We are a toy brand that sells online, and we want a toy camera quadcopter drone with its own gamepad transmitter. Our buyers are beginners and children who fly in living rooms and gardens in calm weather.

1. We expect to sell 100,000 sets a year. It is a cheap product.
2. The craft, ready to fly, stays within 400 x 400 mm and 80 mm high, and weighs no more than 140 g.
3. One charge gives 6 minutes of lively flight; reckon with 15 W on average. We supply a separate charger for single 3.7 V lithium cells, so the battery must come out.
4. A fixed camera looks forward and sends a live 720p picture to a phone.
5. The craft will hit walls at walking pace, 1 m/s. The blades must not touch the wall, and nothing may break.
6. It stands on carpet with at least 20 mm free under the body.
7. If a propeller is blocked, all motors stop within 1 s. The power switch must cut the motors whatever else has failed.
8. Most returns come from broken small parts. A customer must be able to replace propellers, legs and blade protection with one small screwdriver, and must not be able to fit a propeller where it makes the craft flip over.
9. The flight battery is changed by hand, without tools.
10. The transmitter has two thumb sticks, is no wider than 170 mm, weighs no more than 200 g with its cells and controls the craft at 30 m. It runs on AAA cells (IEC R03, at most 10.5 x 44.5 mm). A child must not reach them without a tool, and a reversed cell must do no harm.

The maker is a general toy factory with moulding, printing, board assembly and hand assembly lines. Its suppliers do metal pressing, turning, die casting, wire forming, rubber, blow moulding, motors, batteries and packaging.

The designer's answer:

The flight time and the 400 mm square set the rotors, so I start there. One 3.7 V cell has to give 15 W for 0.1 h, which is 1.5 Wh. A 500 mAh pouch cell holds 3.7 x 0.5 = 1.85 Wh and weighs 13.5 g. Six minutes take 81 % of it, so power is scarce.

**Big slow rotors on small fast motors**

The cheap layout is a propeller straight on the motor shaft. A coreless motor then wants a small propeller, say 65 mm. For the same thrust the ideal hover power goes as one over the diameter, so 65 mm needs 136 / 65 = 2.1 times the power of 136 mm. I take four 136 mm propellers with their axes 120 mm from the centre. Neighbouring axes are 120 x √2 = 169.7 mm apart, which leaves 34 mm between the discs.

A rotor needs 4 mN m at 6,300 rpm, with 8 mN m allowed as a peak. The motor is 8.5 x 20 mm, brushed, 46,000 rpm without load. It gives 3.7 V / 4,817 rad/s = 0.77 mN m per ampere, so without gears 4 mN m would take 5.2 A a motor, or 21 A in all, and a 25 C cell of this size gives 12.5 A. One spur stage of 13 to 75 teeth gives 5.77 to 1. The motor then runs at 36,300 rpm and gives 4 / 5.77 = 0.7 mN m plus losses. Brushless motors would do without gears, but each needs a three-phase controller, and this is a cheap product.

Module 0.3 puts the centres 13.2 mm apart and makes the gear 23 mm across, which still fits a pod of 29 mm. The peak tooth force is 8 / 11.25 = 0.7 N, light enough for an acetal gear and a nylon pinion. One acetal housing grips the motor and carries both rotor bushes, so the thin shells have no say in the gear centres. The shaft is hardened steel in two flanged sintered bushes. The adapter is pressed on until the shaft's tip meets the floor of its bore, and that leaves 0.5 mm of end play however hard the press pushes.

Two rotors turn each way. A propeller on the wrong shaft pushes air upward, so the adapters differ: two flats for anticlockwise and three for clockwise. The right way up, neither propeller goes onto the other's adapter. The motors' plugs and sockets are red for one hand and white for the other, for the same reason on the line.

**A skin of 0.8 mm**

I estimate 45 g of thrust a rotor, 180 g in all. The shells have about 34,000 mm² of skin. At a common toy wall of 1.2 mm they would weigh 34,000 x 0.4 x 0.0009 = 12 g more than at 0.8 mm, and thrust over weight would fall from 1.5 to below 1.4. So the body is two polypropylene shells of 0.8 mm. PP bends where a stiffer plastic this thin would crack.

A wall this thin can't locate itself. The lower shell has a lip 1 mm high that enters a rebate in the upper one, and fifteen screws close the seam from below. Glue would be quicker, but a returned craft could not be opened. Every airframe screw is 1.4 x 6 mm; only the four that hold the flight board have a washer head.

**Bumps and landings**

Full hoops of 90 mm radius round the rotors would overlap, since the axes are only 169.7 mm apart. Each guard therefore covers only the outer 92°. A flat wall meets the rims 23 mm before it meets a blade. The spokes are ovals on edge, 2 mm wide and 4.4 mm deep near the root, so that they block little air and resist sagging. The price is that a chair leg or a finger can still reach a blade between two guards or from above. Each guard must therefore become a closed cage with gaps too narrow for a child's finger. Toward its neighbours it can be at most 84 mm in radius, and the customer's screwdriver must open it to change a propeller.

The legs put the feet on a rectangle of 82 x 91 mm. The lowest thing under the body is the battery door's release tab, 22.5 mm above the floor. I allow 3 N sideways at a foot, about two and a half times the craft's weight. It acts 36 mm below the arm. A tenon of 5.6 x 3 mm takes the bending, at 3 x 36 / 6.5 = 17 MPa the weak way, and the single screw only holds the leg on. PP yields at about 30 MPa, but the sharp corner at the tenon's root and the socket's 0.8 mm walls aren't in that sum and have to be worked out.

**Supply, boards and wires**

The cell lies under the flight board, near the middle. Its door swings on two pivots and shuts with a hairpin latch moulded in one with it, whose hook bites 0.9 mm. At the drives' peak the craft draws 8.9 A, so the battery plug is rated at 9 A, and 15 A in bursts, and the 25 C cell can give 12.5 A. The plugs are mated in the hand and tucked in behind the cell.

The power switch is rated at only 0.5 A, so it doesn't carry the motor current. It feeds the logic and drives a master MOSFET in the motor rail. If one motor's own MOSFET fails short, the switch still stops it. The controller reads each motor's current, holds it to 2.1 A, and stops all four when one has stood at that limit for half a second.

The flight board floats on four silicone dampers, because its inertial sensor must not feel rotors that turn 105 times a second. Motor and lamp leads run inside the arms in clips, and all end in plugs. The camera is a bought 720p Wi-Fi module. Its head sits in a hood and ring that the two shells trap in the nose. Its aerial runs over the canopy and an arm in three clips and ends at the rear left leg, where an end cap holds it in an open hook.

**The transmitter**

Weight matters less here and stiffness under the thumbs more, so the shells are ABS with 2 mm walls. The sticks stand 87 mm apart. The switches of all fifteen keys, both sticks and the eight cell contacts sit on one board, which is screwed to the front shell, so one moulding sets the distance from the switches to the face. Four AAA cells give 6 V. At each plus end two shoulders let only a cell's pip through, to keep a reversed cell off the contact. The cover has two tabs and a screw.

**Making and assembly**

At 100,000 a year every plastic piece that we make is injection moulded; most need only two mould halves, and a leg needs one slide for its screw hole. The shafts are headed from wire, the contacts stamped.

The drives are built on the bench. Door, lenses, lamp boards and switch board go into the lower shell first, then the drives, flight board and camera. All leads but the battery's are plugged in, the upper shell closes the body, and motor covers, guards, propellers and legs follow from outside. Hub, guard and leg are each held by one screw that a customer can reach.

**Check against the brief**

- Size: met, 352 mm square over the guards and 75 mm high. That leaves the cages 5 mm above the propeller hubs, which must still be checked.
- Flying mass: 120 g by estimate without the changes asked for here. They may add 20 g at most, and less if the six minutes are to hold, so their mass must still be checked. For craft and transmitter together I had budgeted 95 + 170 = 265 g; the pieces come to about 120 + 175 = 295 g, so the craft is well over its own budget.
- Six minutes: to be tested. The cell's rated energy covers it with 19 % left. If the cages bring the craft to 140 g, hovering takes (140 / 120)^1.5 = 1.26 times the power, and 1.5 x 1.26 = 1.89 Wh is more than the cell holds. The cages must then be lighter, since a larger cell would break the 140 g limit.
- 720p picture: met by the module's rating; the link to the phone is to be tested.
- Wall at 1 m/s: missed. That is 0.5 x 0.12 x 1² = 60 mJ. I estimate that a guard takes 20 mJ, a bump at about 0.6 m/s; above that it folds into the blade's path. Stiffer guards cost mass that the thrust can't spare. The cage must take all 60 mJ, or 70 mJ if the craft grows to 140 g; its mass and the extra thrust have to be worked out.
- Free height: 22.5 mm on a hard floor; on carpet to be tested, since feet that sink 2.5 mm use up the margin. If they do, they must be made broader.
- Blocked propeller: 0.5 s by design once the motor draws 2.1 A, to be tested. At low throttle a blocked motor may draw less and never trip it, so a limit that falls with the throttle has to be worked out. Power switch: missed in one case, when the master MOSFET and a motor's own have both failed short; either alone may fail. A switch that can break all the current the cell's protection board lets through must sit in the battery lead itself; it takes more room, and whether the tail has it must still be checked.
- Spares: met for propellers, guards and legs. The rear left leg also holds the aerial's end. With a closed eye the aerial's cap would have to be cut off and replaced to change that leg, so every leg has an open hook on its outer side, which doesn't weaken it. The hook's mouth is 1.2 mm wide and the aerial 1.4 mm thick, so the aerial snaps out, cap and all.
- Wrong propeller: met, upside down too. A recess of 5.6 mm for the hub's screw would then go over either adapter, and the screw would clamp it by friction. The recess is therefore 3.3 mm wide at its mouth, too narrow for an adapter's tip of 3.6 mm. It is 5.5 mm deep, and the screw stands only 6 - 1 = 5 mm out of the hub's web, so it ends 0.5 mm short of the adapter.
- Flight battery by hand: met. Whether the separate charger takes its BT2.0 plug must be asked of the brand. Keeping a child out of the bay: missed, since one pinch opens the same latch. It must need two separate movements at once, still by hand; where the door has room for a second catch has to be worked out.
- Transmitter: width met at 149 mm; mass met by estimate at 175 g; tool met; the largest AAA cell fits, in a tray 10.75 mm deep and 52 mm long with 11 mm from cell to cell; 30 m to be tested. Reversed cell: not shown. It stops 0.9 mm short of the contact as drawn under load, but a free contact springs toward it, and how far has to be worked out. With both axes of a stick near full tilt, its cap meets the rim of the well before the corner, so the cap must become smaller or stand higher.
- Cost: not costed; that must be done before the moulds are ordered.

The lower shell closes the gear cups from below, because carpet fibres and hair would reach the gears through any opening there. The motors get less air that way, so their cooling has to be tested.

The model that follows doesn't have the cages, the switch in the battery lead or the bay's second catch yet. All three must be finished before any set is sold.

design.py (build123d, millimetres) builds the pieces and their assembly, and ends with product, the parts list, where each made piece names the folder of its shop programs. Its other words: bodies: what moves as one, the first standing still; joins: how the copies of a body hold; joints: a tree, each at 0 in the pose drawn; after: joints that move first; holds_by: the pair that keeps a setting, or hand, or load; lifted: off the floor for this move; stops: copies that meet at the end of a range; couples: gears, screws, belts and cables; cables: drawn only; order: each copy with the way it comes from, and how far; show: about six seconds of the product at work; beside: lies by the product; limbs: a latch, tab or flap that bends as part of its piece; yearly: how many are made in a year; spec: the ratings, loads, sizes and flows of such a product; turn: leaves its place by turning; drives: what moves each axis; tools: tool points with their payload; balances: it walks, flies, swims or balances. Part 1 of 3:

FILE: design.py
"""Toy camera quadcopter with four geared rotors, and its gamepad transmitter."""
import functools
import math

from build123d import *


# ---- Airframe. Its pieces have z = 0 at the seam between the shells; the nose points to -y.
SEAM = 42  # above the floor
ARM = 120  # centre to rotor axis
ARM_ANGLES = (45, 135, 225, 315)
ARM_NAMES = ("rear left", "rear right", "front right", "front left")
BLADE_ANGLES = (-34, 62, -59, 20)
WALL = 0.8
LIP, LIP_FROM, LIP_TO, LIP_TAPER = 1, 0.6, 1.2, 8  # on the lower shell's rim: its height, and how far its faces lie inside the outline
POD_SLIT = (10, 0.6)  # in the seam at each pod's tip
DRAFT = 1.5
ARM_TOP, ARM_BOTTOM = 8.5, -6
POD_R = 14.5
NECK = (88, 39, -30)  # blend between arm and pod: along the arm, across it, radius
NOSE_Y = -61
# Outlines are chains of circles: x, y, radius (hollow if negative), and how far the shoulder rolls in.
NOSE_CHEEK, NOSE_BLEND = (12.5, -54, 6, 4), (26, -48, -5, 5)
WAIST = (85, 0, -50, 8)
TAIL_BLEND, TAIL = (31.5, 56.3, -7, 5.5), (0, 56, 21, 5)
ARM_SHOULDER = 5.5
# Rows of the long bodies: y, half width, height, fullness.
CANOPY = ((NOSE_Y, 11.5, 11.5, 2), (-48, 17.5, 16, 2.3), (-25, 24, 21.5, 2.4), (0, 27.5, 24, 2.4), (25, 28, 23.5, 2.4),
          (45, 24, 18.5, 2.4), (60, 18, 13.5, 2.4), (69, 11.5, 10, 2.4), (73, 5, 6, 2.4))
TAIL_HUMP = ((2, 12, 16, 2.8), (15, 18, 20, 2.8), (30, 21, 23, 2.8), (45, 19.5, 22.5, 2.8), (57, 15, 19, 2.7), (65, 9.5, 13.5, 2.6), (69, 4, 7, 2.6))
CHEEK, CHEEK_AT, CHEEK_YAW = ((-6, 2.4, 6.5, 2.4), (-3.5, 4.3, 10, 2.4), (2.5, 5.5, 12, 2.4), (12.5, 6.5, 14, 2.4), (24.5, 7, 15, 2.4), (36.5, 5, 12, 2.4)), (12.9, -53.2), 4
BELLY = ((NOSE_Y, 11.5, -11.5, 2), (-48, 16.5, -15, 2.6), (-25, 22, -19.5, 3.6), (0, 23, -20, 3.6), (25, 23, -20, 3.6),
         (45, 21, -18.5, 3.4), (60, 16, -13.5, 2.8), (69, 9, -8, 2.4), (72, 4, -4, 2.4))
BELLY_Z = -16.5  # flat that holds the door
DECK_Z = 6  # seat of the motor cover
CUP_R, CUP_END_R, CUP_Z, CUP_FILLET = 13.5, 7.2, -14.5, 5  # gear cup under the pod, closed below
VENT_AT, VENT_PITCH, VENT_COUNT, VENT_SIDE, VENT_SLANT, VENT = 76.5, 3, 4, 4.1, 72, (5.2, 1.4)
ARM_RIB_AT, ARM_RIB_SIDE, ARM_RIB = 51, 2.2, (16, 0.9)
GILL_Y, GILL_X, GILL = (-18, -33), (16.5, 15.5), (9, 1.1)
CREASE = ((11.5, 16), (19, 2), (21.8, -16))  # swept line each side of the window
CREST = ((24, -7), (22, 10), (18.5, 35), (12, 49), (0, 56))  # line round the tail's hump, right half
STRIPE = ((4.5, -56.5, 2), (7, -20, 2), (8, 13, 2), (0, 2.5, 15))  # outline of the blue window, right half
STRIPE_T, STRIPE_PEGS, STRIPE_PEG = 1, (-28, 12), 2
STAKE_SEAT, STAKE_D, STAKE_T = 1.8, 3.8, 0.85  # heads of its pegs, under the canopy
STRIPE_LIGHTS = ((-44, 20, 6), (-8, 30, 10))  # openings under it: y, length, width
CANOPY_GATE, SPRUE_D = 9.2, 3  # the upper shell's sprue stands here, under the window
AERIAL_D, AERIAL_HOLE = 1.4, (-29.5, 36)
AERIAL_CLIPS = ((-12, 28.5, 22.25, -15, 22), (12, 27, 22.5, 12, -22), (36, 31, 9.55, 0, 0))  # the wire's middle in each clip, its heading and its slope
AERIAL_CAP = (2.6, 5)

SCREW_D, SCREW_L = 1.4, 6  # one size of tapping screw for the whole airframe
PILOT, CLEAR, BOSS, HEAD_ROOM = 1.1, 1.6, 3, 3.2
POD_SCREW, ROOT_SCREW, EAR_NECK = (-12.5, 8.8), 54, 2  # each side of a motor, from the rotor axis; along each arm
ROOT_ANGLES = (41, 139, 221, 319)  # a driver passes beside each leg
BODY_SCREWS = ((13.5, -50), (-13.5, -50), (0, 62))
WIRE_CLIPS, WIRE_SIDE, WIRE_Z, WIRE_SLOT = (60, 92), 5, -2.2, 1.7  # they grip each arm's leads below the seam

# Drive. Its pieces have their origin on the rotor axis, x outward.
MODULE, PINION_TEETH, GEAR_TEETH, SHIFT, BACKLASH = 0.3, 13, 75, 0.35, 0.09
CENTRES = MODULE * (PINION_TEETH + GEAR_TEETH) / 2
MOTOR_D, MOTOR_L, MOTOR_SHAFT, MOTOR_OUT, MOTOR_Z = 8.5, 20, 1, 5, -6.6  # coreless motor 8520
PRESS, CRUSH = 0.04, 0.09  # interference on a knurl or contact, and on flats or ribs that a smooth part crushes
HOUSING_Z, TUBE_TOP, TUBE_D, SLEEVE_TOP, SLEEVE_BORE = -7.4, 13, 4.5, 3.6, 9
SPIDER_T, LUG_ANGLE, LUG_R, LUG_W, LEDGE_R = 1, 55, 13.1, 2.6, 12.3
BUSH_D, BUSH_L, BUSH_FLANGE, BUSH_FLANGE_T = 3, 2, 4, 0.5
SHAFT_BORE, SHAFT_D, SHAFT_TIP, SHAFT_HEAD, SHAFT_HEAD_T = 1.5, 1.46, 1.25, 2.4, 0.7
END_PLAY = 0.5  # the adapter is pressed until the shaft's tip meets the floor of its bore
GEAR_HUB, GEAR_FOOT, GEAR_HUB_L, GEAR_Z, GEAR_FACE, GEAR_WEB, GEAR_RIM, GEAR_HOLE = 3.8, 6, 3.8, -11.2, 2.2, 0.9, 9.7, 4.6
GEAR_TOP = HOUSING_Z - BUSH_FLANGE_T - END_PLAY
PINION_L, PINION_CAP = 3.4, (3, 0.9)
ADAPTER_D, ADAPTER_FLATS, ADAPTER_Z = 4.4, 3, TUBE_TOP + BUSH_FLANGE_T
SHAFT_STEP, SHAFT_TOP = ADAPTER_Z + 2.5, ADAPTER_Z + 6.3  # the shaft steps down inside the adapter, clear of the worst bending
ADAPTER_WEB, FLATS = 1.2, {1: 2, -1: 3}  # two flats drive an anticlockwise propeller and three a clockwise one, so neither fits the other's rotor
HUB_D, HUB_Z, HUB_TOP, HUB_SOCKET, HUB_WEB, HUB_RECESS = 8.4, 23, 33, 3.5, 1, 3.2  # upside down, the recess keeps out the adapter, and the screw ends inside it
PROP_R, BLADE_Z, BLADE_T, PROP_PITCH = 68, 27, 0.72, 58
BLADE = ((4, 0, 2.8), (25, -4, 8), (PROP_R - 5.1, -0.8, 5), (PROP_R - 5.1, 1.2, 5), (20, -4, 11.5))  # plan of one blade, leading edge at +y
COVER_R, COVER_END_R, COVER_RIM, COVER_H = 12.3, 8.8, 1.5, 2.2
TOWER_R, TOWER_TOP_R, TOWER_TOP, TOWER_HOLE = 6.2, 5.5, 16.5, 7.4
DOME_R, DOME_TOP, DOME_FILLET, BRIDGE_W, BRIDGE_TOP = 7.2, 17.6, 4.4, 8.4, 15
GUARD_SCREW = 9.3  # outboard of the rotor axis
GUARD_BOSS_ROOM = 0.4  # in the deck, round the housing's boss for that screw
GUARD_R, GUARD_Z, GUARD_D, GUARD_SWEEP = 90, 22, 2.4, 46
BRACE_R, BRACE_Z, BRACE_D = 49, 8.6, 1.8
SPOKE_W, SPOKE_ANGLE, SPOKE_ROOT = 2, 37, (3.3, 7.2)
COLLAR_R, COLLAR_T, COLLAR_SWEEP = 9, 4.6, 85
ROOT_Z = DECK_Z + COVER_H
SPOKE = ((7, ROOT_Z + COLLAR_T / 2, 4.4), (16, ROOT_Z + COLLAR_T / 2, 4.4), (32, 9.4, 4.3), (BRACE_R, BRACE_Z, 4.2), (68, 10.5, 3.6), (82, 16, 2.8),
         (GUARD_R, GUARD_Z, 2.2))  # radius, height, depth
LEG_ANGLES = (48, 132, 228, 312)
LEG_SCREW, LEG_TENON_AT, LEG_TENON, LEG_PAD = 39, 45.6, (5.6, 3, 6.3), (14.5, 5.4, 2)  # root of a leg
LEG = ((-7, 45.2, 3.6, 2.1), (-11, 49.6, 3.3, 2.1), (-17, 54, 2.8, 2.1), (-25, 57.6, 2.5, 2.1), (-33, 59.8, 2.2, 2), (-40, 61, 1.9, 1.9))  # z, along the arm, half sizes
LEG_HOOK, LEG_HOOK_L = (62.5, -30), 3.2  # open hook on a leg's outer side that takes the end of the black aerial
LAMP_AT, LENS, LENS_T, LAMP_PEGS, LAMP_PEG = 75, (19, 5.8), 1, 11, 1.6
LAMP_Z = ARM_BOTTOM + WALL + LENS_T
LAMP_BOARD, LAMP_PADS = (26, 6.4), (-6.5, 1)

# Nose, bay and boards.
RING_D, RING_T, RING_NECK, RING_NECK_L, RING_BORE, RING_LEAD = 19, 1.3, 16.4, WALL + 0.2, 13.4, 0.4
CAMERA, CAMERA_L, LENS_D, LENS_L = 8, 4, 7, 2.2
VIDEO, VIDEO_AT, VIDEO_HOLES = (22, 20), (0, -36.5, -7), 8.5
CELL = (25, 42, 7.5)  # pouch cell 752540
CELL_Y, CELL_Z = -18.5, -15.2
BAY_X, BAY_END, BAY_ROOF = 14, 41, -7.1
HINGE_Y, HINGE_PIN, DOOR_SWING, DOOR_GAP, FLANGE_TOP = -20, 1.6, 120, 0.2, -12.7
HINGE_Z = BELLY_Z + WALL + 0.1 + HINGE_PIN / 2
BAY_START = HINGE_Y - (HINGE_Z - BELLY_Z) * math.tan(math.radians(DOOR_SWING / 2))
LATCH_Y, LATCH_W, LATCH_T, LATCH_TOP, LATCH_SILL, LATCH_BITE, LATCH_TAB, LATCH_BEND = 34.7, 10, 1.1, -5.2, -15, 0.9, 3, 8
PCB_T = 0.8
FLIGHT, FLIGHT_Y, FLIGHT_HOLES, FLIGHT_HOLE, POST_TOP = (40, 42), 3, (12, 14), 3.8, -1
DAMPER_D, DAMPER_T, DAMPER_SQUEEZE, SPIGOT_D, WASHER_HEAD = 5, 0.8, 0.15, 2.8, 4.4
FLIGHT_Z = POST_TOP + DAMPER_T - DAMPER_SQUEEZE
SPIGOT_TOP = FLIGHT_Z + PCB_T + DAMPER_T - DAMPER_SQUEEZE
# Families of plugs: pitch, what a socket is longer than its row of pins, its width, its height, and how far the plug stands out of it
XH, PH, PICOBLADE = (2.5, 4.9, 5.75, 7, 2.8), (2, 3.9, 4.5, 6, 1.6), (1.25, 3, 3.2, 4.2, 1.2)
MOTOR_SOCKET, LAMP_SOCKET, CAMERA_SOCKET, SWITCH_SOCKET = (16.3, 5.6), (6.9, 14.8), (0, -14.8), (8, 21.2)
BT_GRIP, BT_NOSE, BT_PITCH, POWER_PLUG_AT, POWER_LEAD = (6.2, 3.2, 7.5), (5, 2.2, 3.5), 2.6, (0, 30.5, -13.8), 1.8  # BT2.0 battery plug on 20 AWG leads
POWER_WIRES, RADIO_WIRE = ((-7.5, 20.8), (-12, 20.8)), (-16, -11)  # solder points on the flight board
SWITCH_BOARD, SWITCH_BOARD_Y, SWITCH_AT, SWITCH_X = (27, 13), -0.5, (0, 49, -9), -3  # it hangs face down
SWITCH_HOLES, SWITCH_WIRES = ((-11, 0), (7.5, -4.4)), ((0.6, -5), (2.4, -5), (4.2, -5))
SWITCH, SWITCH_LEVER, SWITCH_TRAVEL, SWITCH_LEGS = (8.6, 4.4, 4.5), (2, 1.5, 4), 2, 4.1  # slide switch SPDT 8.6 x 4.4

# ---- Transmitter. Its pieces have their origin under the red lamp, with z = 0 at the seam.
TX_AT, TX_YAW, TX_TILT = (-56.5, -247.5), 3.5, 12  # it lies on its sloping back
TX_WALL, TX_FACE, TX_BACK, TX_LIP, TX_STEP = 2, 12, -22, 1.5, 0.55
TX_SIDE = ((34, -37, -16, 5.5), (62.5, -32, 11.8, 9.8), (12, -8, 62, 9), (43, 36.5, 21.5, 6), (20, 74.5, -20, 4.5))
TX_TOP = 54.5  # top edge beside the antenna
TX_PANEL = ((0, 26.5, 12.5), (23.5, 41, -5), (25, 62, 5))  # sunk field round the power key
TX_GRIP_LINE = ((77, 13.5), (64, 13), (56, 7), (52.5, -5), (48, -16), (38, -24))
STICK_AT, WELL_R, WELL_HOLE, WELL_Z, WELL_RIM, WELL_SIDE = (43.5, 29), 15, 10.4, 8.4, (1.3, 0.5), 11.2
STICK_PIVOT, STICK_BASE, STICK_YOKE, STICK_STEM, STICK_TILT = 6, (13, 13, 10), 4, 3.6, 25
STICK_TOP, BALL_R, BALL_T, BALL_SKIRT, BALL_PLAY, KNOB_D, KNOB_Z, KNOB_TOP = 11.5, 12.3, 1.1, 76, 0.6, 14, 13.2, 20.5  # above the pivot
PAD_AT, PAD_R, PAD_KEYS, PAD_GAP = (21.5, -1), 14, (5.4, 11.6), 3.4
SIDE_KEYS, SIDE_FIELD = ((42.5, 8), (42.5, -6)), 10.5
POWER_AT, POWER_D, KEY_D = (0, 28.5), 13, 6.5
KEY_TOP, KEY_T, KEY_FLANGE, KEY_PLAY, KEY_STEM, KEY_TRAVEL = 13.8, 1, 0.7, 0.2, 2, 0.25
KEY_SEAT = TX_FACE - TX_WALL - 0.4  # a key floats behind the face, so that it never holds its switch down
TACT, TACT_BODY, TACT_H, TACT_BUTTON = 6, 3.5, 9.5, 3.5  # tactile switch 6 x 6 x 9.5
LED_D = 5
ANTENNA_TIP, ANTENNA_D, ANTENNA_FOOT, ANTENNA_NECK = 104, 7, (23, 10), 64
ANTENNA_FLANGE, ANTENNA_RIM = (-4.6, -3.2), (1.5, 1.2)  # its flange's faces, from the top edge, and how far it stands out round the foot
CRADLE_X, CRADLE_T, CRADLE_L, CRADLE_Z, CRADLE_TAPER = 7, 1, 9.5, 3.2, 8  # slotted ribs that hold the flange in both shells
TX_BOARD, TX_BOARD_Y, TX_BOARD_T, TX_BOARD_Z = (109, 58), 13.5, 1.6, -5.5
BUZZER_AT = (44.5, 17)  # under the board
TX_AERIAL = (-8, 39)  # solder point of the wire that lies in the antenna
TX_SCREW_D, TX_SCREW_L, TX_PILOT, TX_CLEAR, TX_BOSS, TX_HEAD_ROOM = 2.2, 8, 1.75, 2.5, 4.6, 4.8
TX_SHELL_SCREWS, TX_BOARD_SCREWS = ((61, -28), (60.5, 3), (33, 47.5)), ((33.5, -11.5), (15, 33))
AAA_D, AAA_L, AAA_PIP, AAA_Y, AAA_PITCH, AAA_Z = 10.3, 44.3, 1.2, 21.5, 11, -15.8  # cells to IEC R03
AAA_SHOULDER = 20.9  # where a cell's can ends on its plus side
TRAY, TRAY_WALL, LID_T, LID_LEDGE, LID_SCREW_Y, LID_TABS = (52, 44.6), 1.3, 1.5, 1.7, -6.5, 12
CONTACT_X, CONTACT_W, CONTACT_T, CONTACT_R, CONTACT_SLOT = 35, 5, 0.4, 0.8, (1.4, 5.8)
CONTACT_RUNS, CONTACT_BENDS, CONTACT_PRELOAD = (1.6, 9.5, 6.7, 4.5), (-85, 71, 36), 4  # leg, foot, arm and lead-in, as a cell holds them
CONTACT_SLOT_X = CONTACT_X - CONTACT_R / 2 + 0.05  # the slot leaves room for the first bend


# ---- Outlines and bodies that several pieces share.
def turned(angle, x, y=0.0):
    c, s = math.cos(math.radians(angle)), math.sin(math.radians(angle))
    return x * c - y * s, x * s + y * c


def both_sides(half):
    return [*half, *[(-x, *rest) for x, *rest in half[::-1] if x]]


def corners(x, y):
    """Four places, in the order of the arms."""
    return [(x, y), (-x, y), (-x, -y), (x, -y)]


def belt(circles, grow=0.0, plane=Plane.XY):
    """The outline of a belt laid anticlockwise round circles; it passes inside those of negative radius."""
    circles, runs, edges = [(x, y, r + grow) for x, y, r, *_ in circles], [], []
    for (x0, y0, r0), (x1, y1, r1) in zip(circles, circles[1:] + circles[:1]):
        way = math.atan2(y1 - y0, x1 - x0) - math.asin((r1 - r0) / math.hypot(x1 - x0, y1 - y0))
        out = Vector(math.sin(way), -math.cos(way))
        runs.append((Vector(x0, y0) + out * r0, Vector(x1, y1) + out * r1))
    for (a, b), (c, _) in zip(runs, runs[1:] + runs[:1]):
        edges += [Edge.make_line(a, b), Edge.make_tangent_arc(b, b - a, c)]
    return plane * Wire(edges)


def prism(circles, z0, z1, grow=0.0, draft=0.0):
    """A belt outline raised from z0 to z1; it narrows on the way by the draft."""
    if not draft:
        return Solid.extrude(Face(belt(circles, grow, Plane.XY.offset(z0))), (0, 0, z1 - z0))
    lean = abs(z1 - z0) * math.tan(math.radians(draft))
    return Solid.make_loft([belt(circles, grow, Plane.XY.offset(z0)), belt(circles, grow - lean, Plane.XY.offset(z1))], ruled=True)


def oblong(length, width, x=0.0, y=0.0, angle=0.0):
    dx, dy = turned(angle, (length - width) / 2)
    return [(x - dx, y - dy, width / 2), (x + dx, y + dy, width / 2)]


def panel(length, width, r, x=0.0, y=0.0):
    return [(x + dx, y + dy, r) for dx, dy in corners(length / 2 - r, width / 2 - r)]


def post(d, free, root, at=(0, 0), draft=0.6):
    """A boss or core pin, d across at its free end, widening toward its root."""
    plane = Plane((*at, free), z_dir=(0, 0, math.copysign(1, root - free)))
    if not draft:
        return Solid.make_cylinder(d / 2, abs(root - free), plane)
    return Solid.make_cone(d / 2, d / 2 + abs(root - free) * math.tan(math.radians(draft)), abs(root - free), plane)


def span(a, b):
    """The solid between two polygons, corner to corner."""
    return Solid(Shell([Face(Wire.make_polygon(side)) for side in (a, b, *[(a[k - 1], a[k], b[k], b[k - 1]) for k in range(len(a))])]))


def rib(x0, x1, y0, y1, free, root, draft=0.6):
    """A straight rib or pocket, to size at its free end, widening toward its root."""
    lean = abs(root - free) * math.tan(math.radians(draft))
    return span(*([(x0 - g, y0 - g, z), (x1 + g, y0 - g, z), (x1 + g, y1 + g, z), (x0 - g, y1 + g, z)] for g, z in ((0, free), (lean, root))))


def gusset(x0, x1, free, root, thick=0.7, draft=0.6):
    """A three-cornered web on the x axis: it reaches the height free at x0, and runs out at x1."""
    lean = abs(root - free) * math.tan(math.radians(draft))
    return span(*([(x0, side * thick / 2, free), (x0, side * (thick / 2 + lean), root), (x1, side * (thick / 2 + lean), root)] for side in (1, -1)))


def crush_seat(d, z0, z1, flats, play=0.04):
    """The room for a smooth pressed part d across: a bore with flats that the part crushes."""
    r = (d - CRUSH) / 2 / math.cos(math.pi / flats)
    return post(d + play, z0, z1, draft=0) & span(*([(*turned(360 * k / flats, r), z) for k in range(flats)] for z in (z0, z1)))


def swell(outline, height, wall=0.0, fan=0.0):
    """Half a cushion on a belt outline, lofted through its contours; fan tilts its far side about x."""
    contours, last = [], math.radians(84)
    for k in range(7):
        rise, roll = math.sin(last * k / 6) / math.sin(last), (1 - math.cos(last * k / 6)) / (1 - math.cos(last))
        z, tilt = math.copysign(abs(height) - wall, height) * rise, math.radians(fan * rise)
        lean = abs(z) * math.tan(math.radians(DRAFT))
        plane = Plane((0, 0, z), (1, 0, 0), (0, math.sin(tilt), math.cos(tilt)))
        contours.append(belt([(x, y / math.cos(tilt), r - wall - lean - (shoulder - wall) * roll) for x, y, r, shoulder in outline], 0, plane))
    return Solid.make_loft(contours)


def arch(y, half, high, n):
    lean, points = abs(high) * math.tan(math.radians(2 * DRAFT)), []
    for k in range(13):
        c, s = math.cos(k * math.pi / 12), math.sin(k * math.pi / 12)
        r = (abs(c) ** n + abs(s) ** n) ** (-1 / n)
        points.append(Vector((half - lean * r * s) * r * c, y, high * r * s))
    ways = [Vector(-lean, 0, way * high) * math.pi / 12 for way in (1, -1)]
    return Wire([Edge.make_spline(points, ways, parameters=list(range(13)), scale=False), Edge.make_line(points[-1], points[0])])


@functools.cache
def hull(rows, wall=0.0):
    """A long half body, lofted through arches; with wall, the room inside it."""
    lines, arches = Edge.make_spline([(y, half, abs(high)) for y, half, high, n in rows], parameters=[row[0] for row in rows]), []
    for k in range(19):
        (y, half, high), way = lines.position_at(k / 18), lines.tangent_at(k / 18)
        (y0, *_, n0), (y1, *_, n1) = next((a, b) for a, b in zip(rows, rows[1:]) if y <= b[0] + 1e-6)
        half, high = (size - wall * (math.hypot(1, slope / way.X) - slope / way.X * (k == 0)) for size, slope in ((half, way.Y), (high, way.Z)))
        arches.append(arch(y + wall * (k == 0), half, math.copysign(high, rows[0][2]), n0 + (n1 - n0) * (y - y0) / (y1 - y0)))
    return Solid.make_loft(arches)


def on_arms(*shapes, at=0.0, angles=ARM_ANGLES):
    return [Rot(0, 0, angle) * Pos(at, 0, 0) * shape for angle in angles for shape in shapes]


def arm_outline(angle):
    along, across, r = NECK
    return [(*turned(angle, x, y), radius, ARM_SHOULDER) for x, y, radius in ((along, -across, r), (ARM, 0, POD_R), (along, across, r))]


FRAME = both_sides([NOSE_CHEEK, NOSE_BLEND, *arm_outline(-45), WAIST, *arm_outline(45), TAIL_BLEND, TAIL])
COVER = [(0, 0, COVER_R), (-CENTRES, 0, COVER_END_R)]
CUP = [(0, 0, CUP_R), (-CENTRES, 0, CUP_END_R)]
EARS = [(POD_SCREW[0], side * POD_SCREW[1]) for side in (1, -1)]
POD_SCREWS = [turned(angle, ARM + x, y) for angle in ARM_ANGLES for x, y in EARS]
ROOT_SCREWS = [turned(angle, ROOT_SCREW) for angle in ROOT_ANGLES]
SEAM_SCREWS = [*ROOT_SCREWS, *BODY_SCREWS]
SMALL_BOARD_SCREWS = [*both_sides([(VIDEO_HOLES, *VIDEO_AT[1:])]), *[(x, SWITCH_AT[1] - y, SWITCH_AT[2]) for x, y in SWITCH_HOLES]]
TX_OUTLINE = both_sides(TX_SIDE)
# Each key's place, and the way in which its switch's terminals lie.
PAD_KEY_PLACES = [(x + dx, y + dy, angle) for x, y in both_sides([PAD_AT]) for angle in (0, 90, 180, 270) for dx, dy in [turned(angle, sum(PAD_KEYS) / 2)]]
ROUND_KEY_PLACES = [(x, y, 0) for x, y in both_sides([PAD_AT, *SIDE_KEYS])]
KEY_PLACES = [*PAD_KEY_PLACES, *ROUND_KEY_PLACES, (*POWER_AT, 90)]
AAA_ROWS = [AAA_Y + (k - 1.5) * AAA_PITCH for k in range(4)]
TRAY_ROOF = AAA_Z + AAA_D / 2 + 0.35


# ---- Shells.
@functools.cache
def upper_skin(wall=0.0):
    """The outside of the upper shell, or the surface that lies wall inside it."""
    seat = prism([(0, 0, POD_R + 1), (-CENTRES, 0, COVER_END_R + 0.2)], DECK_Z - wall, DECK_Z + 4, wall, -12)
    cheeks = [Pos(x, y) * Rot(0, 0, -math.copysign(CHEEK_YAW, x)) * hull(CHEEK, wall) for x, y in both_sides([CHEEK_AT])]
    return swell(FRAME, ARM_TOP, wall).cut(*on_arms(seat, at=ARM)).fuse(hull(CANOPY, wall)).fuse(hull(TAIL_HUMP, wall)).fuse(*cheeks)


@functools.cache
def lower_skin(wall=0.0):
    with BuildPart() as cup:
        extrude(Face(belt(CUP, -wall)), amount=-CUP_Z - wall, dir=(0, 0, -1))
        draft(cup.faces().filter_by(Axis.Z, reverse=True), Plane.XY.reverse(), DRAFT)
        fillet(cup.edges().group_by(Axis.Z)[0], CUP_FILLET - wall)
    belly = hull(BELLY, wall).split(Plane.XY.offset(BELLY_Z + wall), Keep.TOP)
    return swell(FRAME, ARM_BOTTOM, wall).fuse(*on_arms(cup.part.solid(), at=ARM)).fuse(belly)


def nose_hole():
    return Solid.make_cylinder(RING_NECK / 2 + 0.1, 3, Plane((0, NOSE_Y - 1, 0), z_dir=(0, 1, 0)))


def groove(points, width, z0, z1):
    """A thin curved wall along points, to make a styling line with."""
    line, n = Edge.make_spline(points), 8 if len(points) < 8 else 24
    sides = [[line.position_at(k / n) + line.tangent_at(k / n).cross(Vector(0, 0, side * width / 2)) + Vector(0, 0, z0) for k in range(n + 1)] for side in (1, -1)]
    edges = [*map(Edge.make_spline, sides), *(Edge.make_line(sides[0][k], sides[1][k]) for k in (0, -1))]
    return Solid.extrude(Face(Wire(edges)), (0, 0, z1 - z0))


@functools.cache
def canopy_z(x, y):
    return max(point.Z for point, _ in hull(CANOPY).find_intersection_points(Axis((x, y, 0), (0, 0, 1))))


def seam_band(z0, z1, outer, inner, taper=0.0):
    """A band along the seam, between two distances inside the outline; it leaves out the nose."""
    band = prism(FRAME, z0, z1, -outer, taper).cut(prism(FRAME, z0 - 0.1, z1 + 0.1, -inner))
    return band.cut(rib(-CHEEK_AT[0], CHEEK_AT[0], NOSE_Y - 1, NOSE_Y + 5, z1 + 1, z0 - 1, 0))


def pod_slits(high):
    return on_arms(rib(POD_R - 3, POD_R + 1, -POD_SLIT[0] / 2, POD_SLIT[0] / 2, high, 0, 0), at=ARM)


def clip(slot, top, root, length=3):
    """Two lugs that grip a wire which runs along x."""
    return [rib(-length / 2, length / 2, *sorted((side * slot / 2, side * (slot / 2 + WALL))), top, root) for side in (1, -1)]


def make_upper_shell():
    inside = ARM_TOP - WALL / 2
    with BuildPart() as shell:
        add(upper_skin())
        add(upper_skin(WALL), mode=Mode.SUBTRACT)
        add(on_arms(prism(COVER, DECK_Z - WALL - 0.2, DECK_Z + 1, -COVER_RIM), at=ARM), mode=Mode.SUBTRACT)
        add(on_arms(post(BOSS + 2 * GUARD_BOSS_ROOM, DECK_Z - WALL - 0.2, DECK_Z + 1, (GUARD_SCREW, 0), 0), at=ARM), mode=Mode.SUBTRACT)
        # screw bosses, posts that hold the lamp boards down, and ribs that bear on the drives' lugs
        add(on_arms(*[post(1.5, LAMP_Z + PCB_T + 0.05, inside, (LAMP_AT + x, 0)) for x in (-4, 7)]))
        tall = [post(BOSS, 0, 26, at, 1) for at in POD_SCREWS + SEAM_SCREWS]
        tall += on_arms(*[Rot(0, 0, angle) * rib(COVER_R - COVER_RIM + 0.4, POD_R + 1, -0.35, 0.35, 0, DECK_Z) for angle in (LUG_ANGLE, -LUG_ANGLE)], at=ARM)
        tall += [post(STAKE_D + 0.4, canopy_z(0, y) - STAKE_SEAT, 26, (0, y)) for y in STRIPE_PEGS]
        add(upper_skin(WALL / 2) & Compound(tall))
        add([post(PILOT, top, -1, at, 0) for places, top in ((POD_SCREWS, DECK_Z - WALL - 0.3), (SEAM_SCREWS, SCREW_L + 0.8)) for at in places], mode=Mode.SUBTRACT)
        add(seam_band(0, LIP + 0.1, LIP_FROM - 0.05, LIP_TO + 0.5, LIP_TAPER), mode=Mode.SUBTRACT)  # rebate for the lower shell's lip
        # ribs on the arms' roots, and the lines on the canopy
        add(on_arms(*[prism(oblong(*ARM_RIB, ARM_RIB_AT, y), inside, ARM_TOP + 0.3) for y in (ARM_RIB_SIDE, -ARM_RIB_SIDE)]))
        add([groove([(side * x, y) for x, y in CREASE], 0.9, ARM_TOP + 1, 30) & hull(CANOPY, -0.3).cut(hull(CANOPY, WALL / 2)) for side in (1, -1)])
        crest = groove(both_sides(CREST), 0.9, ARM_TOP + 1, 30)
        add([(crest & hull(rows, -0.3)).cut(hull(CANOPY, WALL / 2)).cut(hull(TAIL_HUMP, WALL / 2)) for rows in (CANOPY, TAIL_HUMP)])
        # clips for the black aerial
        lugs = [Pos(x, y, z) * Rot(0, 0, angle) * lug for x, y, z, angle, _ in AERIAL_CLIPS for lug in clip(AERIAL_D - 0.1, AERIAL_D / 2, -2.4, 2)]
        add(Compound(lugs).cut(upper_skin(WALL / 2)))
        # vents, gills and openings
        slots = [oblong(*VENT, VENT_AT + k * VENT_PITCH, side * VENT_SIDE, side * (180 - VENT_SLANT)) for k in range(VENT_COUNT) for side in (1, -1)]
        add([*on_arms(*[prism(slot, 1, ARM_TOP + 1) for slot in slots]), *pod_slits(POD_SLIT[1])], mode=Mode.SUBTRACT)
        add([prism(oblong(*GILL, side * x, y, -side * 8), ARM_TOP, 30) for x, y in zip(GILL_X, GILL_Y) for side in (1, -1)], mode=Mode.SUBTRACT)
        add([prism(oblong(length, width, 0, y, 90), ARM_TOP, 30) for y, length, width in STRIPE_LIGHTS], mode=Mode.SUBTRACT)
        add([post(STRIPE_PEG + 0.2, 10, 30, (0, y), 0) for y in STRIPE_PEGS], mode=Mode.SUBTRACT)
        add([nose_hole(), post(2, 1, 12, AERIAL_HOLE, 0)], mode=Mode.SUBTRACT)
    return shell.part


def bay(grow=0.0):
    """The room for the cell, or with grow the outside of its walls."""
    lean = (BAY_ROOF - BELLY_Z) * math.tan(math.radians(0.6))
    return rib(-BAY_X - grow + lean, BAY_X + grow - lean, BAY_START - grow + lean, BAY_END + grow - lean, BAY_ROOF + grow, BELLY_Z + (WALL / 2 if grow else -1))


def hinge_notches():
    return [rib(x - 1, x + 1, HINGE_Y - HINGE_PIN / 2 - 0.1, HINGE_Y + HINGE_PIN / 2 + 0.1, HINGE_Z + HINGE_PIN / 2 + 0.1, BELLY_Z - 1, 0) for x in (BAY_X, -BAY_X)]


def latch_notch():
    """The window in the bay's end wall, on whose sill the door's hook lies."""
    return rib(-LATCH_W / 2 - 0.5, LATCH_W / 2 + 0.5, BAY_END - 0.6, BAY_END + 2, LATCH_SILL, BAY_ROOF + 2, 3)


def screw_seats():
    """Where each shell screw's head bears."""
    return [(at, -SPIDER_T - WALL) for at in POD_SCREWS] + [(at, -WALL) for at in SEAM_SCREWS]


def leg_tenon(grow=0.0):
    """The tenon on a leg's root, or with grow its socket."""
    length, width, high = LEG_TENON
    return prism(oblong(length, width, LEG_TENON_AT), ARM_BOTTOM, ARM_BOTTOM + high + (grow + 0.2 if grow else 0), grow, 0.6)


def make_lower_shell():
    floor, roof, cell_end = ARM_BOTTOM + WALL / 2, BAY_ROOF + WALL / 2, CELL_Y + CELL[1]
    with BuildPart() as shell:
        add(lower_skin())
        add(lower_skin(WALL), mode=Mode.SUBTRACT)
        # the lip that locates the upper shell all round
        add(seam_band(ARM_BOTTOM, 0, WALL / 4, LIP_TO) & lower_skin(WALL / 2))
        add(seam_band(0, LIP, LIP_FROM, LIP_TO, LIP_TAPER).cut(*pod_slits(LIP + 1)))
        # screw wells; posts for the small boards; ledges for the drives' lugs; clips for the arms' leads
        tall = [post(HEAD_ROOM + 2 * WALL, seat + WALL, BELLY_Z, at) for at, seat in screw_seats()]
        tall += [post(BOSS, z, BELLY_Z - 1, (x, y)) for x, y, z in SMALL_BOARD_SCREWS]
        tall += on_arms(*[Rot(0, 0, angle) * rib(LEDGE_R, POD_R + 1, -0.5, 0.5, -SPIDER_T, HOUSING_Z - 1) for angle in (LUG_ANGLE, -LUG_ANGLE)], at=ARM)
        tall += [Rot(0, 0, angle) * Pos(at, WIRE_SIDE * (-1) ** k) * lug for k, angle in enumerate(ARM_ANGLES) for at in WIRE_CLIPS for lug in clip(WIRE_SLOT, -0.2, ARM_BOTTOM)]
        add(lower_skin(WALL / 2) & Compound(tall))
        # the wells' rims take the upper bosses, and in the pods the drives' ears under them
        add([post(HEAD_ROOM + 2 * WALL, 0, 1, at, 0).cut(post(BOSS + 0.2, 0, 1, at, 8)) for at in SEAM_SCREWS])
        rims = [post(HEAD_ROOM + 2 * WALL, -SPIDER_T, 1, at, 0).cut(post(BOSS + 0.15, -SPIDER_T, 1, at, 4)) for at in EARS]
        way = rib(POD_SCREW[0] - EAR_NECK / 2 - 0.15, POD_SCREW[0] + EAR_NECK / 2 + 0.15, -POD_SCREW[1], POD_SCREW[1], -SPIDER_T, 1, 4)
        add(on_arms(*[ring.cut(way) for ring in rims], at=ARM))
        add([post(HEAD_ROOM, seat, BELLY_Z - 1, at) for at, seat in screw_seats()], mode=Mode.SUBTRACT)
        add([post(CLEAR, 0.5, -3, at, 0) for at, _ in screw_seats()], mode=Mode.SUBTRACT)
        add([post(PILOT, z + PCB_T - SCREW_L - 0.6, z + 1, (x, y), 0) for x, y, z in SMALL_BOARD_SCREWS], mode=Mode.SUBTRACT)
        # sockets for the legs, tied to their screw bosses and to the floor by webs
        webs = [Pos(LEG_TENON_AT, 0) * Rot(0, 0, angle) * gusset(1, reach, -0.4, floor) for angle, reach in ((0, 11.5), (90, 8), (-90, 8))]
        webs += [rib(LEG_SCREW, LEG_TENON_AT, -0.35, 0.35, -1.2, floor), gusset(LEG_SCREW, LEG_SCREW - 5.5, -1.2, floor)]
        add(on_arms(post(BOSS, -0.6, floor, (LEG_SCREW, 0)), leg_tenon(WALL + 0.05), *webs, angles=LEG_ANGLES))
        add(on_arms(post(PILOT, 0, ARM_BOTTOM - 1, (LEG_SCREW, 0), 0), leg_tenon(0.05), angles=LEG_ANGLES), mode=Mode.SUBTRACT)
        # battery bay; on its roof stand the flight board's posts, each with ribs under its damper and a spigot for its screw to bear on
        add(bay(WALL))
        with Locations(*corners(*FLIGHT_HOLES)):
            add([post(SPIGOT_D, SPIGOT_TOP, roof), *[Rot(0, 0, angle) * rib(-2.2, 2.2, -0.35, 0.35, POST_TOP, roof) for angle in (45, -45)]])
        add([bay(), *hinge_notches(), latch_notch()], mode=Mode.SUBTRACT)
        add([prism(panel(17, 15, 2, 0, y), BAY_ROOF - 1, BAY_ROOF + 2) for y in (-8, 13)], mode=Mode.SUBTRACT)
        add(rib(0.1 - BAY_X, BAY_X - 0.1, cell_end + 1.4, BAY_END - 0.1, BAY_ROOF - 0.5, BAY_ROOF + 2, 0), mode=Mode.SUBTRACT)  # the leads' slack and the latch rise through the roof
        add([post(PILOT, SPIGOT_TOP - SCREW_L - 0.8, SPIGOT_TOP, at, 0) for at in corners(*FLIGHT_HOLES)], mode=Mode.SUBTRACT)
        # stops for the cell's ends and sides; the rear ones also stop the door
        add(rib(-6, 6, CELL_Y - 1.2, CELL_Y - 0.4, BAY_ROOF - 3, roof))
        stops = [(cell_end + 0.8, CELL[0] / 2 - 2, FLANGE_TOP), *[(y, CELL[0] / 2 + 0.3, FLANGE_TOP + 0.5) for y in (-9, 9)]]
        add([rib(*sorted((side * x, side * (BAY_X + 0.3))), y - 0.4, y + 0.4, z, roof) for y, x, z in stops for side in (1, -1)])
        # windows for lamps, switch and camera
        add(on_arms(prism(oblong(*LENS, LAMP_AT), ARM_BOTTOM - 1, ARM_BOTTOM + WALL + 0.1, 0.1)), mode=Mode.SUBTRACT)
        add(prism(panel(SWITCH_LEVER[0] + SWITCH_TRAVEL + 1, SWITCH_LEVER[1] + 1, 0.5, SWITCH_X, SWITCH_AT[1]), BELLY_Z - 1, BELLY_Z + 3), mode=Mode.SUBTRACT)
        add([nose_hole(), rib(-1.1, 1.1, NOSE_Y - 1, NOSE_Y + 2, -RING_NECK / 2 - 1, 0, 0)], mode=Mode.SUBTRACT)
    return shell.part


def canopy_window(staked):
    with BuildPart() as window:
        add(hull(CANOPY, -STRIPE_T - 0.05))
        add(hull(CANOPY, -0.05), mode=Mode.SUBTRACT)
        add(prism(both_sides(STRIPE), 5, 30), mode=Mode.INTERSECT)
        add(post(SPRUE_D, canopy_z(0, CANOPY_GATE) + 0.4, canopy_z(0, CANOPY_GATE) - 0.3, (0, CANOPY_GATE), 10), mode=Mode.SUBTRACT)  # room for the stub of the shell's sprue
        head = STAKE_D if staked else STRIPE_PEG
        for y, z in [(y, canopy_z(0, y)) for y in STRIPE_PEGS]:  # pegs, as moulded or with their heads heat-staked
            seat = z - STAKE_SEAT
            add([post(STRIPE_PEG, seat, z + STRIPE_T / 2, (0, y), 0), post(head, seat - STAKE_T * (STAKE_D / head) ** 2, seat, (0, y), 0)])
    return window.part


def make_canopy_window():
    return canopy_window(True)


def make_battery_door():
    side, end, top = BAY_X - DOOR_GAP, BAY_END - DOOR_GAP, BELLY_Z + WALL
    tip, hook, tab = BAY_END + LATCH_BITE, LATCH_SILL + 0.1, BELLY_Z - LATCH_TAB
    with BuildPart() as door:
        add(rib(-side, side, HINGE_Y - 2.1, end, top, BELLY_Z, 0))
        fillet(door.edges().filter_by(Axis.Z), 0.8)
        add(rib(-LATCH_W / 2 - 1, LATCH_W / 2 + 1, LATCH_Y + LATCH_T, BAY_END, top, BELLY_Z, 0), mode=Mode.SUBTRACT)
        with Locations((side - 0.45, 0, 0), (0.45 - side, 0, 0)):  # flanges stiffen it from the pivots to the latch
            add(rib(-0.4, 0.4, HINGE_Y - 1.1, end - 1, FLANGE_TOP, top))
        with Locations(*[Location((way * (side + 0.9), HINGE_Y, HINGE_Z), (0, 90, 0)) for way in (1, -1)]):
            Cylinder(HINGE_PIN / 2, 2.2)
        with Locations((9.5, CELL_Y + CELL[1] / 2, top), (-9.5, CELL_Y + CELL[1] / 2, top)):  # rails under the cell
            Box(0.8, CELL[1] - 4, CELL_Z - top, align=(Align.CENTER, Align.CENTER, Align.MIN))
        # The latch is a hairpin spring. Its outer leg has a ramp out to the tip, a square hook, and a tab that is pinched toward the grip to free it.
        with BuildSketch(Plane.YZ) as latch:
            Polygon((LATCH_Y, BELLY_Z), (LATCH_Y + LATCH_T, BELLY_Z), (LATCH_Y + LATCH_T + 0.25, LATCH_TOP - LATCH_T), (LATCH_Y + 3, LATCH_TOP - LATCH_T),
                    (end - LATCH_T, hook), (end - LATCH_T + 0.05, tab), (end - 0.05, tab), (end, hook), (tip, hook), (tip, hook + 0.4),
                    (end - 0.95, hook + 4.1), (LATCH_Y + 3.9, LATCH_TOP), (LATCH_Y + 0.3, LATCH_TOP), align=None)
            fillet(latch.vertices().group_by(Axis.Y)[-2], 0.6)
            fillet(latch.vertices().group_by(Axis.Y)[-1], 0.6 + LATCH_T)
        extrude(amount=LATCH_W / 2, both=True)
        add(prism(oblong(2 * side - 1, 1.1, 0, LATCH_Y - 1), BELLY_Z, BELLY_Z - 2.5, 0, 2))  # the finger grip ties the latch's root to the flanges
    return door.part


# ---- Camera. Its pieces have z = 0 at the nose's face, z forward.
def make_camera_ring():
    with BuildPart() as ring:
        Cylinder(RING_D / 2, RING_T, align=(Align.CENTER, Align.CENTER, Align.MIN))
        fillet(ring.edges().group_by(Axis.Z)[-1], 0.8)
        chamfer(ring.edges().group_by(Axis.Z)[0], RING_LEAD)  # with the hood's chamfer it leads the shells' walls in
        Cylinder(RING_NECK / 2, RING_NECK_L, align=(Align.CENTER, Align.CENTER, Align.MAX))
        with Locations((0, -RING_NECK / 2, 0)):  # key that keeps the camera upright
            Box(2, 1.7, RING_NECK_L, align=(Align.CENTER, Align.CENTER, Align.MAX))
        Hole(RING_BORE / 2)
        chamfer(ring.edges().filter_by(GeomType.CIRCLE).group_by(Axis.Z)[0].sort_by(SortBy.RADIUS)[0], 0.3)
    return ring.part


def make_lens_hood():
    back = -RING_NECK_L
    with BuildPart() as hood:
        add(post(RING_BORE - 0.1, RING_T - 0.2, back, draft=0))
        chamfer(hood.edges().group_by(Axis.Z)[-1], 0.2)
        add([post(RING_D - 0.6 - 2 * RING_LEAD, back, back - RING_LEAD, draft=45), post(RING_D - 0.6, back - RING_LEAD, back - 1.2, draft=0)])
        add(post(RING_BORE - 3.4, back, RING_T, draft=18), mode=Mode.SUBTRACT)
        add(prism(panel(CAMERA + 2.4, CAMERA + 2.4, 1), back - 1, back - 3.8))  # socket for the camera head
        with Locations((0, 0, back - 1)):
            Box(CAMERA + 0.1, CAMERA + 0.1, 4, align=(Align.CENTER, Align.CENTER, Align.MAX), mode=Mode.SUBTRACT)
        Hole(LENS_D / 2 + 0.1)
    return hood.part


def make_camera_head():
    with BuildPart() as head:
        Box(CAMERA, CAMERA, CAMERA_L, align=(Align.CENTER, Align.CENTER, Align.MAX))
        chamfer(head.faces().sort_by(Axis.Z)[-1].edges(), 0.3)
        Cylinder(LENS_D / 2, LENS_L, align=(Align.CENTER, Align.CENTER, Align.MIN))
        with Locations((0, 0, LENS_L - 2.2)):
            Sphere(2.8, arc_size1=30, align=(Align.CENTER, Align.CENTER, Align.NONE))
    return head.part


def make_video_board():
    with BuildPart() as board:
        add(prism(panel(*VIDEO, 1.5), 0, PCB_T))
        with Locations((VIDEO_HOLES, 0), (-VIDEO_HOLES, 0)):
            Hole(CLEAR / 2)
        add(rib(-5.5, 5.5, -4, 7, PCB_T + 1.8, PCB_T, 0))  # screening can
        add(rib(-5, 5, -9.5, -6.5, PCB_T + 1.2, PCB_T, 0))  # ribbon socket
    return board.part


# ---- Drive.
def make_drive_housing():
    motor, mid = (-CENTRES, 0), -SPIDER_T / 2
    with BuildPart() as housing:
        with BuildSketch(Plane.XY.offset(-SPIDER_T)):
            for angle in (LUG_ANGLE, -LUG_ANGLE):
                with Locations(Rot(0, 0, angle)):
                    Rectangle(LUG_R, LUG_W, align=(Align.MIN, Align.CENTER))
            add(Face(belt(oblong(GUARD_SCREW + CENTRES + BOSS + 0.4, BOSS + 0.4, (GUARD_SCREW - CENTRES) / 2))))
            Circle(TUBE_D / 2 + 1.2)
            with Locations(motor):
                Circle(SLEEVE_BORE / 2 + 1)
            with Locations((POD_SCREW[0], 0)):
                Rectangle(EAR_NECK, 2 * POD_SCREW[1])
            with Locations(*EARS):
                Circle(BOSS / 2 + 0.025)
                Circle(CLEAR / 2, mode=Mode.SUBTRACT)
        extrude(amount=SPIDER_T)
        add([post(TUBE_D, TUBE_TOP, mid), post(TUBE_D, HOUSING_Z, mid), post(BOSS, ROOT_Z - WALL, mid, (GUARD_SCREW, 0))])
        add([post(SLEEVE_BORE + 1.6, SLEEVE_TOP, mid, motor), post(SLEEVE_BORE + 1.3, HOUSING_Z, mid, motor)])
        # webs that hold the gears' centres and the guard's boss; gussets under the lugs
        add([rib(-CENTRES, 0, -0.35, 0.35, HOUSING_Z, mid), rib(0, GUARD_SCREW, -0.35, 0.35, ROOT_Z - WALL - 0.4, mid)])
        add([Rot(0, 0, angle) * gusset(TUBE_D / 2 - 0.3, CUP_R - 1.7, HOUSING_Z + 0.2, mid) for angle in (LUG_ANGLE, -LUG_ANGLE)])
        add(post(SLEEVE_BORE - 0.1, MOTOR_Z, SLEEVE_TOP, motor), mode=Mode.SUBTRACT)
        with BuildSketch(Plane.XY.offset(MOTOR_Z)):  # four ribs grip the can
            with Locations(motor), PolarLocations(MOTOR_D / 2 + 0.2, 4, 45):
                Rectangle(0.6, 1.2)
            with Locations(motor):
                Circle((MOTOR_D - CRUSH) / 2, mode=Mode.SUBTRACT)
        extrude(amount=SLEEVE_TOP - MOTOR_Z)
        add([post(MOTOR_D - 0.2, SLEEVE_TOP - 0.7, SLEEVE_TOP, motor, 35), post(5.4, HOUSING_Z, 0, motor, 0)], mode=Mode.SUBTRACT)
        for end, way in ((TUBE_TOP, -1), (HOUSING_Z, 1)):  # bush seats, each with a lead-in
            add([crush_seat(BUSH_D, end, end + way * (BUSH_L + 0.3), 4), post(BUSH_D - 0.15, end + way * 0.35, end, draft=30)], mode=Mode.SUBTRACT)
            add(post(BUSH_D - 0.5, mid, end), mode=Mode.SUBTRACT)
        add(post(PILOT, 2, ROOT_Z, (GUARD_SCREW, 0), 0), mode=Mode.SUBTRACT)
    return housing.part


def make_bush():
    with BuildPart() as bush:
        Cylinder(BUSH_D / 2, BUSH_L, align=(Align.CENTER, Align.CENTER, Align.MAX))
        chamfer(bush.edges().group_by(Axis.Z)[0], 0.2)
        Cylinder(BUSH_FLANGE / 2, BUSH_FLANGE_T, align=(Align.CENTER, Align.CENTER, Align.MIN))
        Hole(SHAFT_BORE / 2)
    return bush.part


def shaft_profile():
    """Radius and height, from the head to the tip."""
    seat = GEAR_TOP - GEAR_HUB_L
    return [(0, seat - SHAFT_HEAD_T), (SHAFT_HEAD / 2 - 0.2, seat - SHAFT_HEAD_T), (SHAFT_HEAD / 2, seat - SHAFT_HEAD_T + 0.2), (SHAFT_HEAD / 2, seat), (SHAFT_BORE / 2, seat),
            (SHAFT_BORE / 2, GEAR_TOP), (SHAFT_D / 2, GEAR_TOP), (SHAFT_D / 2, SHAFT_STEP), (SHAFT_TIP / 2, SHAFT_STEP + 0.3), (SHAFT_TIP / 2, SHAFT_TOP - 0.3),
            (SHAFT_TIP / 2 - 0.1, SHAFT_TOP), (0, SHAFT_TOP)]


def make_rotor_shaft():  # knurled under the gear and the adapter; the knurls are drawn plain
    with BuildPart() as shaft:
        with BuildSketch(Plane.XZ):
            Polygon(*shaft_profile(), align=None)
        revolve(axis=Axis.Z)
    return shaft.part


def teeth(count, shift):
    """The outline of an involute spur gear of 20 degrees, with a gap on +x."""
    pitch, pressure = MODULE * count / 2, math.radians(20)
    base, tip, root = pitch * math.cos(pressure), pitch + MODULE * (1 + shift), pitch - MODULE * (1.25 - shift)
    thick = MODULE * (math.pi / 2 + 2 * shift * math.tan(pressure)) - BACKLASH / 2
    involute = lambda a: math.tan(a) - a
    half = lambda r: math.degrees(thick / (2 * pitch) + involute(pressure) - involute(math.acos(min(base / r, 1))))
    flanks = [[turned(360 * (k + 0.5) / count + side * half(r), r) for r in (root, (root + tip) / 2, tip)[::-side]] for k in range(count) for side in (-1, 1)]
    return Wire([edge for a, b in zip(flanks, flanks[1:] + flanks[:1]) for edge in (Edge.make_three_point_arc(*a), Edge.make_line(a[-1], b[0]))])


def make_main_gear():
    web = GEAR_Z + (GEAR_FACE - GEAR_WEB) / 2
    with BuildPart() as gear:
        extrude(Face(teeth(GEAR_TEETH, -SHIFT)).moved(Pos(0, 0, GEAR_Z)), amount=GEAR_FACE, dir=(0, 0, 1))
        add([post(2 * GEAR_RIM, web, GEAR_Z, draft=3), post(2 * GEAR_RIM, web + GEAR_WEB, GEAR_Z + GEAR_FACE, draft=3)], mode=Mode.SUBTRACT)
        add([post(GEAR_HUB, GEAR_TOP, web), post(GEAR_FOOT, GEAR_TOP - GEAR_HUB_L, web)])  # the sprue stands on the foot
        with PolarLocations((GEAR_RIM + GEAR_HUB / 2) / 2 + 0.3, 6):
            Hole(GEAR_HOLE / 2)
        Hole((SHAFT_BORE - PRESS) / 2)
        add(post(SHAFT_BORE - 0.1, GEAR_TOP - GEAR_HUB_L + 0.35, GEAR_TOP - GEAR_HUB_L, draft=40), mode=Mode.SUBTRACT)
    return gear.part


def make_pinion():
    with BuildPart() as pinion:
        extrude(Face(teeth(PINION_TEETH, SHIFT)), amount=PINION_L, dir=(0, 0, 1))
        add(crush_seat(MOTOR_SHAFT, 0, PINION_L, 3, -0.03), mode=Mode.SUBTRACT)
        add(post(MOTOR_SHAFT - 0.15, PINION_L - 0.35, PINION_L, draft=40), mode=Mode.SUBTRACT)
        add(post(PINION_CAP[0], -PINION_CAP[1], 0, draft=3))  # the closed end stops on the motor's shaft, and takes the sprue
    return pinion.part

def make_motor_can():  # front face at z = 0, shaft toward +z
    with BuildPart() as can:
        Cylinder(MOTOR_D / 2, MOTOR_L, align=(Align.CENTER, Align.CENTER, Align.MAX))
        fillet(can.edges().group_by(Axis.Z)[-1], 0.4)
        Cylinder(1.5, 0.5, align=(Align.CENTER, Align.CENTER, Align.MIN))
        with Locations((0, 0, -MOTOR_L)):
            Cylinder(MOTOR_D / 2 - 0.5, 0.8, mode=Mode.SUBTRACT)  # the brush cap lies inside the rim
        with Locations((0, 0, 0.5)):
            Hole(MOTOR_SHAFT / 2 + 0.03, MOTOR_L - 1.5)
    return can.part


def make_motor_shaft():
    with BuildPart() as shaft:
        add(post(MOTOR_SHAFT, MOTOR_OUT, 3 - MOTOR_L, draft=0))
        chamfer(shaft.edges().group_by(Axis.Z)[-1], 0.1)
    return shaft.part


def driver(hand, z0, z1, play=0.0):
    """The end of an adapter, with the flats of its hand."""
    flats = [Rot(0, 0, 360 * k / FLATS[hand]) * rib(-5, 5, (ADAPTER_FLATS + play) / 2, 5, z0, z1, 0) for k in range(FLATS[hand])]
    return post(ADAPTER_D - 0.3 + play, z0, z1, draft=0).cut(*flats)


def propeller_adapter(hand):
    top = HUB_Z + HUB_SOCKET
    with BuildPart() as adapter:
        add(post(ADAPTER_D, ADAPTER_Z, HUB_Z - 0.1))
        add(driver(hand, HUB_Z - 0.1, top))  # the flats drive the propeller
        chamfer(adapter.faces().sort_by(Axis.Z)[-1].edges(), 0.25)
        # pilot for the hub screw, and the shaft's stepped blind seat with its lead-in
        add([post(PILOT, SHAFT_TOP + ADAPTER_WEB, top, draft=0), post(SHAFT_TIP - PRESS, SHAFT_TOP, ADAPTER_Z, draft=0)], mode=Mode.SUBTRACT)
        add([post(SHAFT_D - PRESS, SHAFT_STEP + 0.3, ADAPTER_Z, draft=0), post(SHAFT_D - 0.1, ADAPTER_Z + 0.3, ADAPTER_Z, draft=30)], mode=Mode.SUBTRACT)
    return adapter.part


def make_adapter_anticlockwise():
    return propeller_adapter(1)


def make_adapter_clockwise():
    return propeller_adapter(-1)


def blade_sheet(above, below, hand, reach=15, tip=PROP_R + 2):
    """The twisted, cambered sheet that one blade is trimmed from."""
    sections = []
    for x in (1, 12, 24, 38, 53, tip):
        slope = PROP_PITCH / (2 * math.pi * math.hypot(x, 16 - x / 5))
        line = lambda dz: [Vector(x, hand * y, BLADE_Z + slope * y - 0.011 * (y + 1) ** 2 + dz) for y in (-reach - 2, -2, reach - 2)]
        top, bottom = line(above), line(below)
        sections.append(Wire([Edge.make_bezier(a, b * 2 - (a + c) / 2, c) for a, b, c in (top, bottom)] + [Edge.make_line(top[k], bottom[k]) for k in (0, -1)]))
    return Solid.make_loft(sections)


def propeller(hand):
    plan = prism([(x, hand * y, r) for x, y, r in BLADE[::hand]], HUB_Z - 8, HUB_TOP + 4)
    blade = blade_sheet(BLADE_T / 2 + 0.05, -BLADE_T / 2, hand) & plan
    with BuildPart() as prop:
        add(post(HUB_D, HUB_TOP, BLADE_Z))
        add(post(HUB_D - 0.01, HUB_Z, BLADE_Z))
        fillet(prop.edges().group_by(Axis.Z)[-1], 0.5)
        add([blade, Rot(0, 0, 180) * blade])
        add([post(HUB_RECESS, HUB_Z + HUB_SOCKET + HUB_WEB, HUB_TOP), driver(hand, HUB_Z, HUB_Z + HUB_SOCKET, 0.1)], mode=Mode.SUBTRACT)
        Hole(CLEAR / 2)
    return prop.part


def make_propeller_anticlockwise():
    return propeller(1)


def make_propeller_clockwise():
    return propeller(-1)


def cover_skin(wall=0.0):
    with BuildPart() as tower:
        with Locations((0, 0, DECK_Z)):
            Cone(TOWER_R - wall, TOWER_TOP_R - wall, TOWER_TOP - DECK_Z - wall, align=(Align.CENTER, Align.CENTER, Align.MIN))
        fillet(tower.edges().group_by(Axis.Z)[-1], 1.3 - wall)
    with BuildPart() as dome:
        add(post(2 * (DOME_R - wall) - 0.6, DOME_TOP - wall, DECK_Z, (-CENTRES, 0), 2))
        fillet(dome.edges().group_by(Axis.Z)[-1], DOME_FILLET - wall)
    with BuildPart() as bridge:
        add(rib(-CENTRES, 0, wall - BRIDGE_W / 2, BRIDGE_W / 2 - wall, BRIDGE_TOP - wall, DECK_Z, 5))
        fillet(bridge.edges().group_by(Axis.Z)[-1].filter_by(Axis.X), 2.6 - wall)
    skirt = swell([(x, y, r, 1.4) for x, y, r in COVER], COVER_H, wall).moved(Pos(0, 0, DECK_Z))
    return skirt.fuse(tower.part, dome.part, bridge.part)


def make_motor_cover():
    with BuildPart() as cover:
        add(cover_skin())
        add(cover_skin(WALL), mode=Mode.SUBTRACT)
        add([post(TOWER_HOLE, TOWER_TOP - 2, TOWER_TOP + 1, draft=0), post(CLEAR, ROOT_Z - WALL - 0.1, ROOT_Z + 1, (GUARD_SCREW, 0), 0)], mode=Mode.SUBTRACT)
        slots = [(angle, turned(angle, 4.5)) for angle in range(30, 360, 60)]
        add([prism(oblong(3.4, 2, x - CENTRES, y, angle), DOME_TOP - 5, DOME_TOP + 1) for angle, (x, y) in slots], mode=Mode.SUBTRACT)
        slant = math.degrees(math.asin((COVER_R - COVER_END_R) / CENTRES))
        pegs = [turned(side * (90 + slant), COVER_R - COVER_RIM - 0.8, side * 5.5) for side in (1, -1)]
        add([post(1.4, DECK_Z - 1.5, ROOT_Z - WALL / 2, at, 0) for at in pegs])  # they locate it in the deck's opening
        stops = [turned(angle, MOTOR_D / 2 - 0.4) for angle in (60, -60)]
        add([post(1.2, MOTOR_Z + MOTOR_L + 0.3, DOME_TOP - WALL, (x - CENTRES, y)) for x, y in stops])  # they keep the motor in its seat
    return cover.part


def spoke_line(root, angle):
    """Points of a spoke that runs straight in plan, from its root to the rim."""
    a = Vector(*root)
    way = (Vector(*turned(angle, GUARD_R)) - a).normalized()
    along = lambda r: math.sqrt(max(a.dot(way) ** 2 + r * r - a.dot(a), a.dot(way) ** 2)) - a.dot(way)
    return [a + way * along(r) + Vector(0, 0, z) for r, z, _ in SPOKE]


def spoke(points):
    """An oval bar on edge, deepest at its root."""
    path, sections = Edge.make_spline(points), []
    for point, (*_, depth) in zip(points, SPOKE):
        way = path.tangent_at(point)
        sections.append(Wire([Edge.make_ellipse(depth / 2, SPOKE_W / 2, Plane(point, way.cross(Vector(0, 0, 1)).cross(way), way))]))
    return Solid.sweep_multi(sections, path)


def hoop(r, z, d, half):
    return Solid.revolve(Face(Wire.make_circle(d / 2, Plane((r, 0, z), z_dir=(0, 1, 0)))), 2 * half, Axis.Z).rotate(Axis.Z, -half)
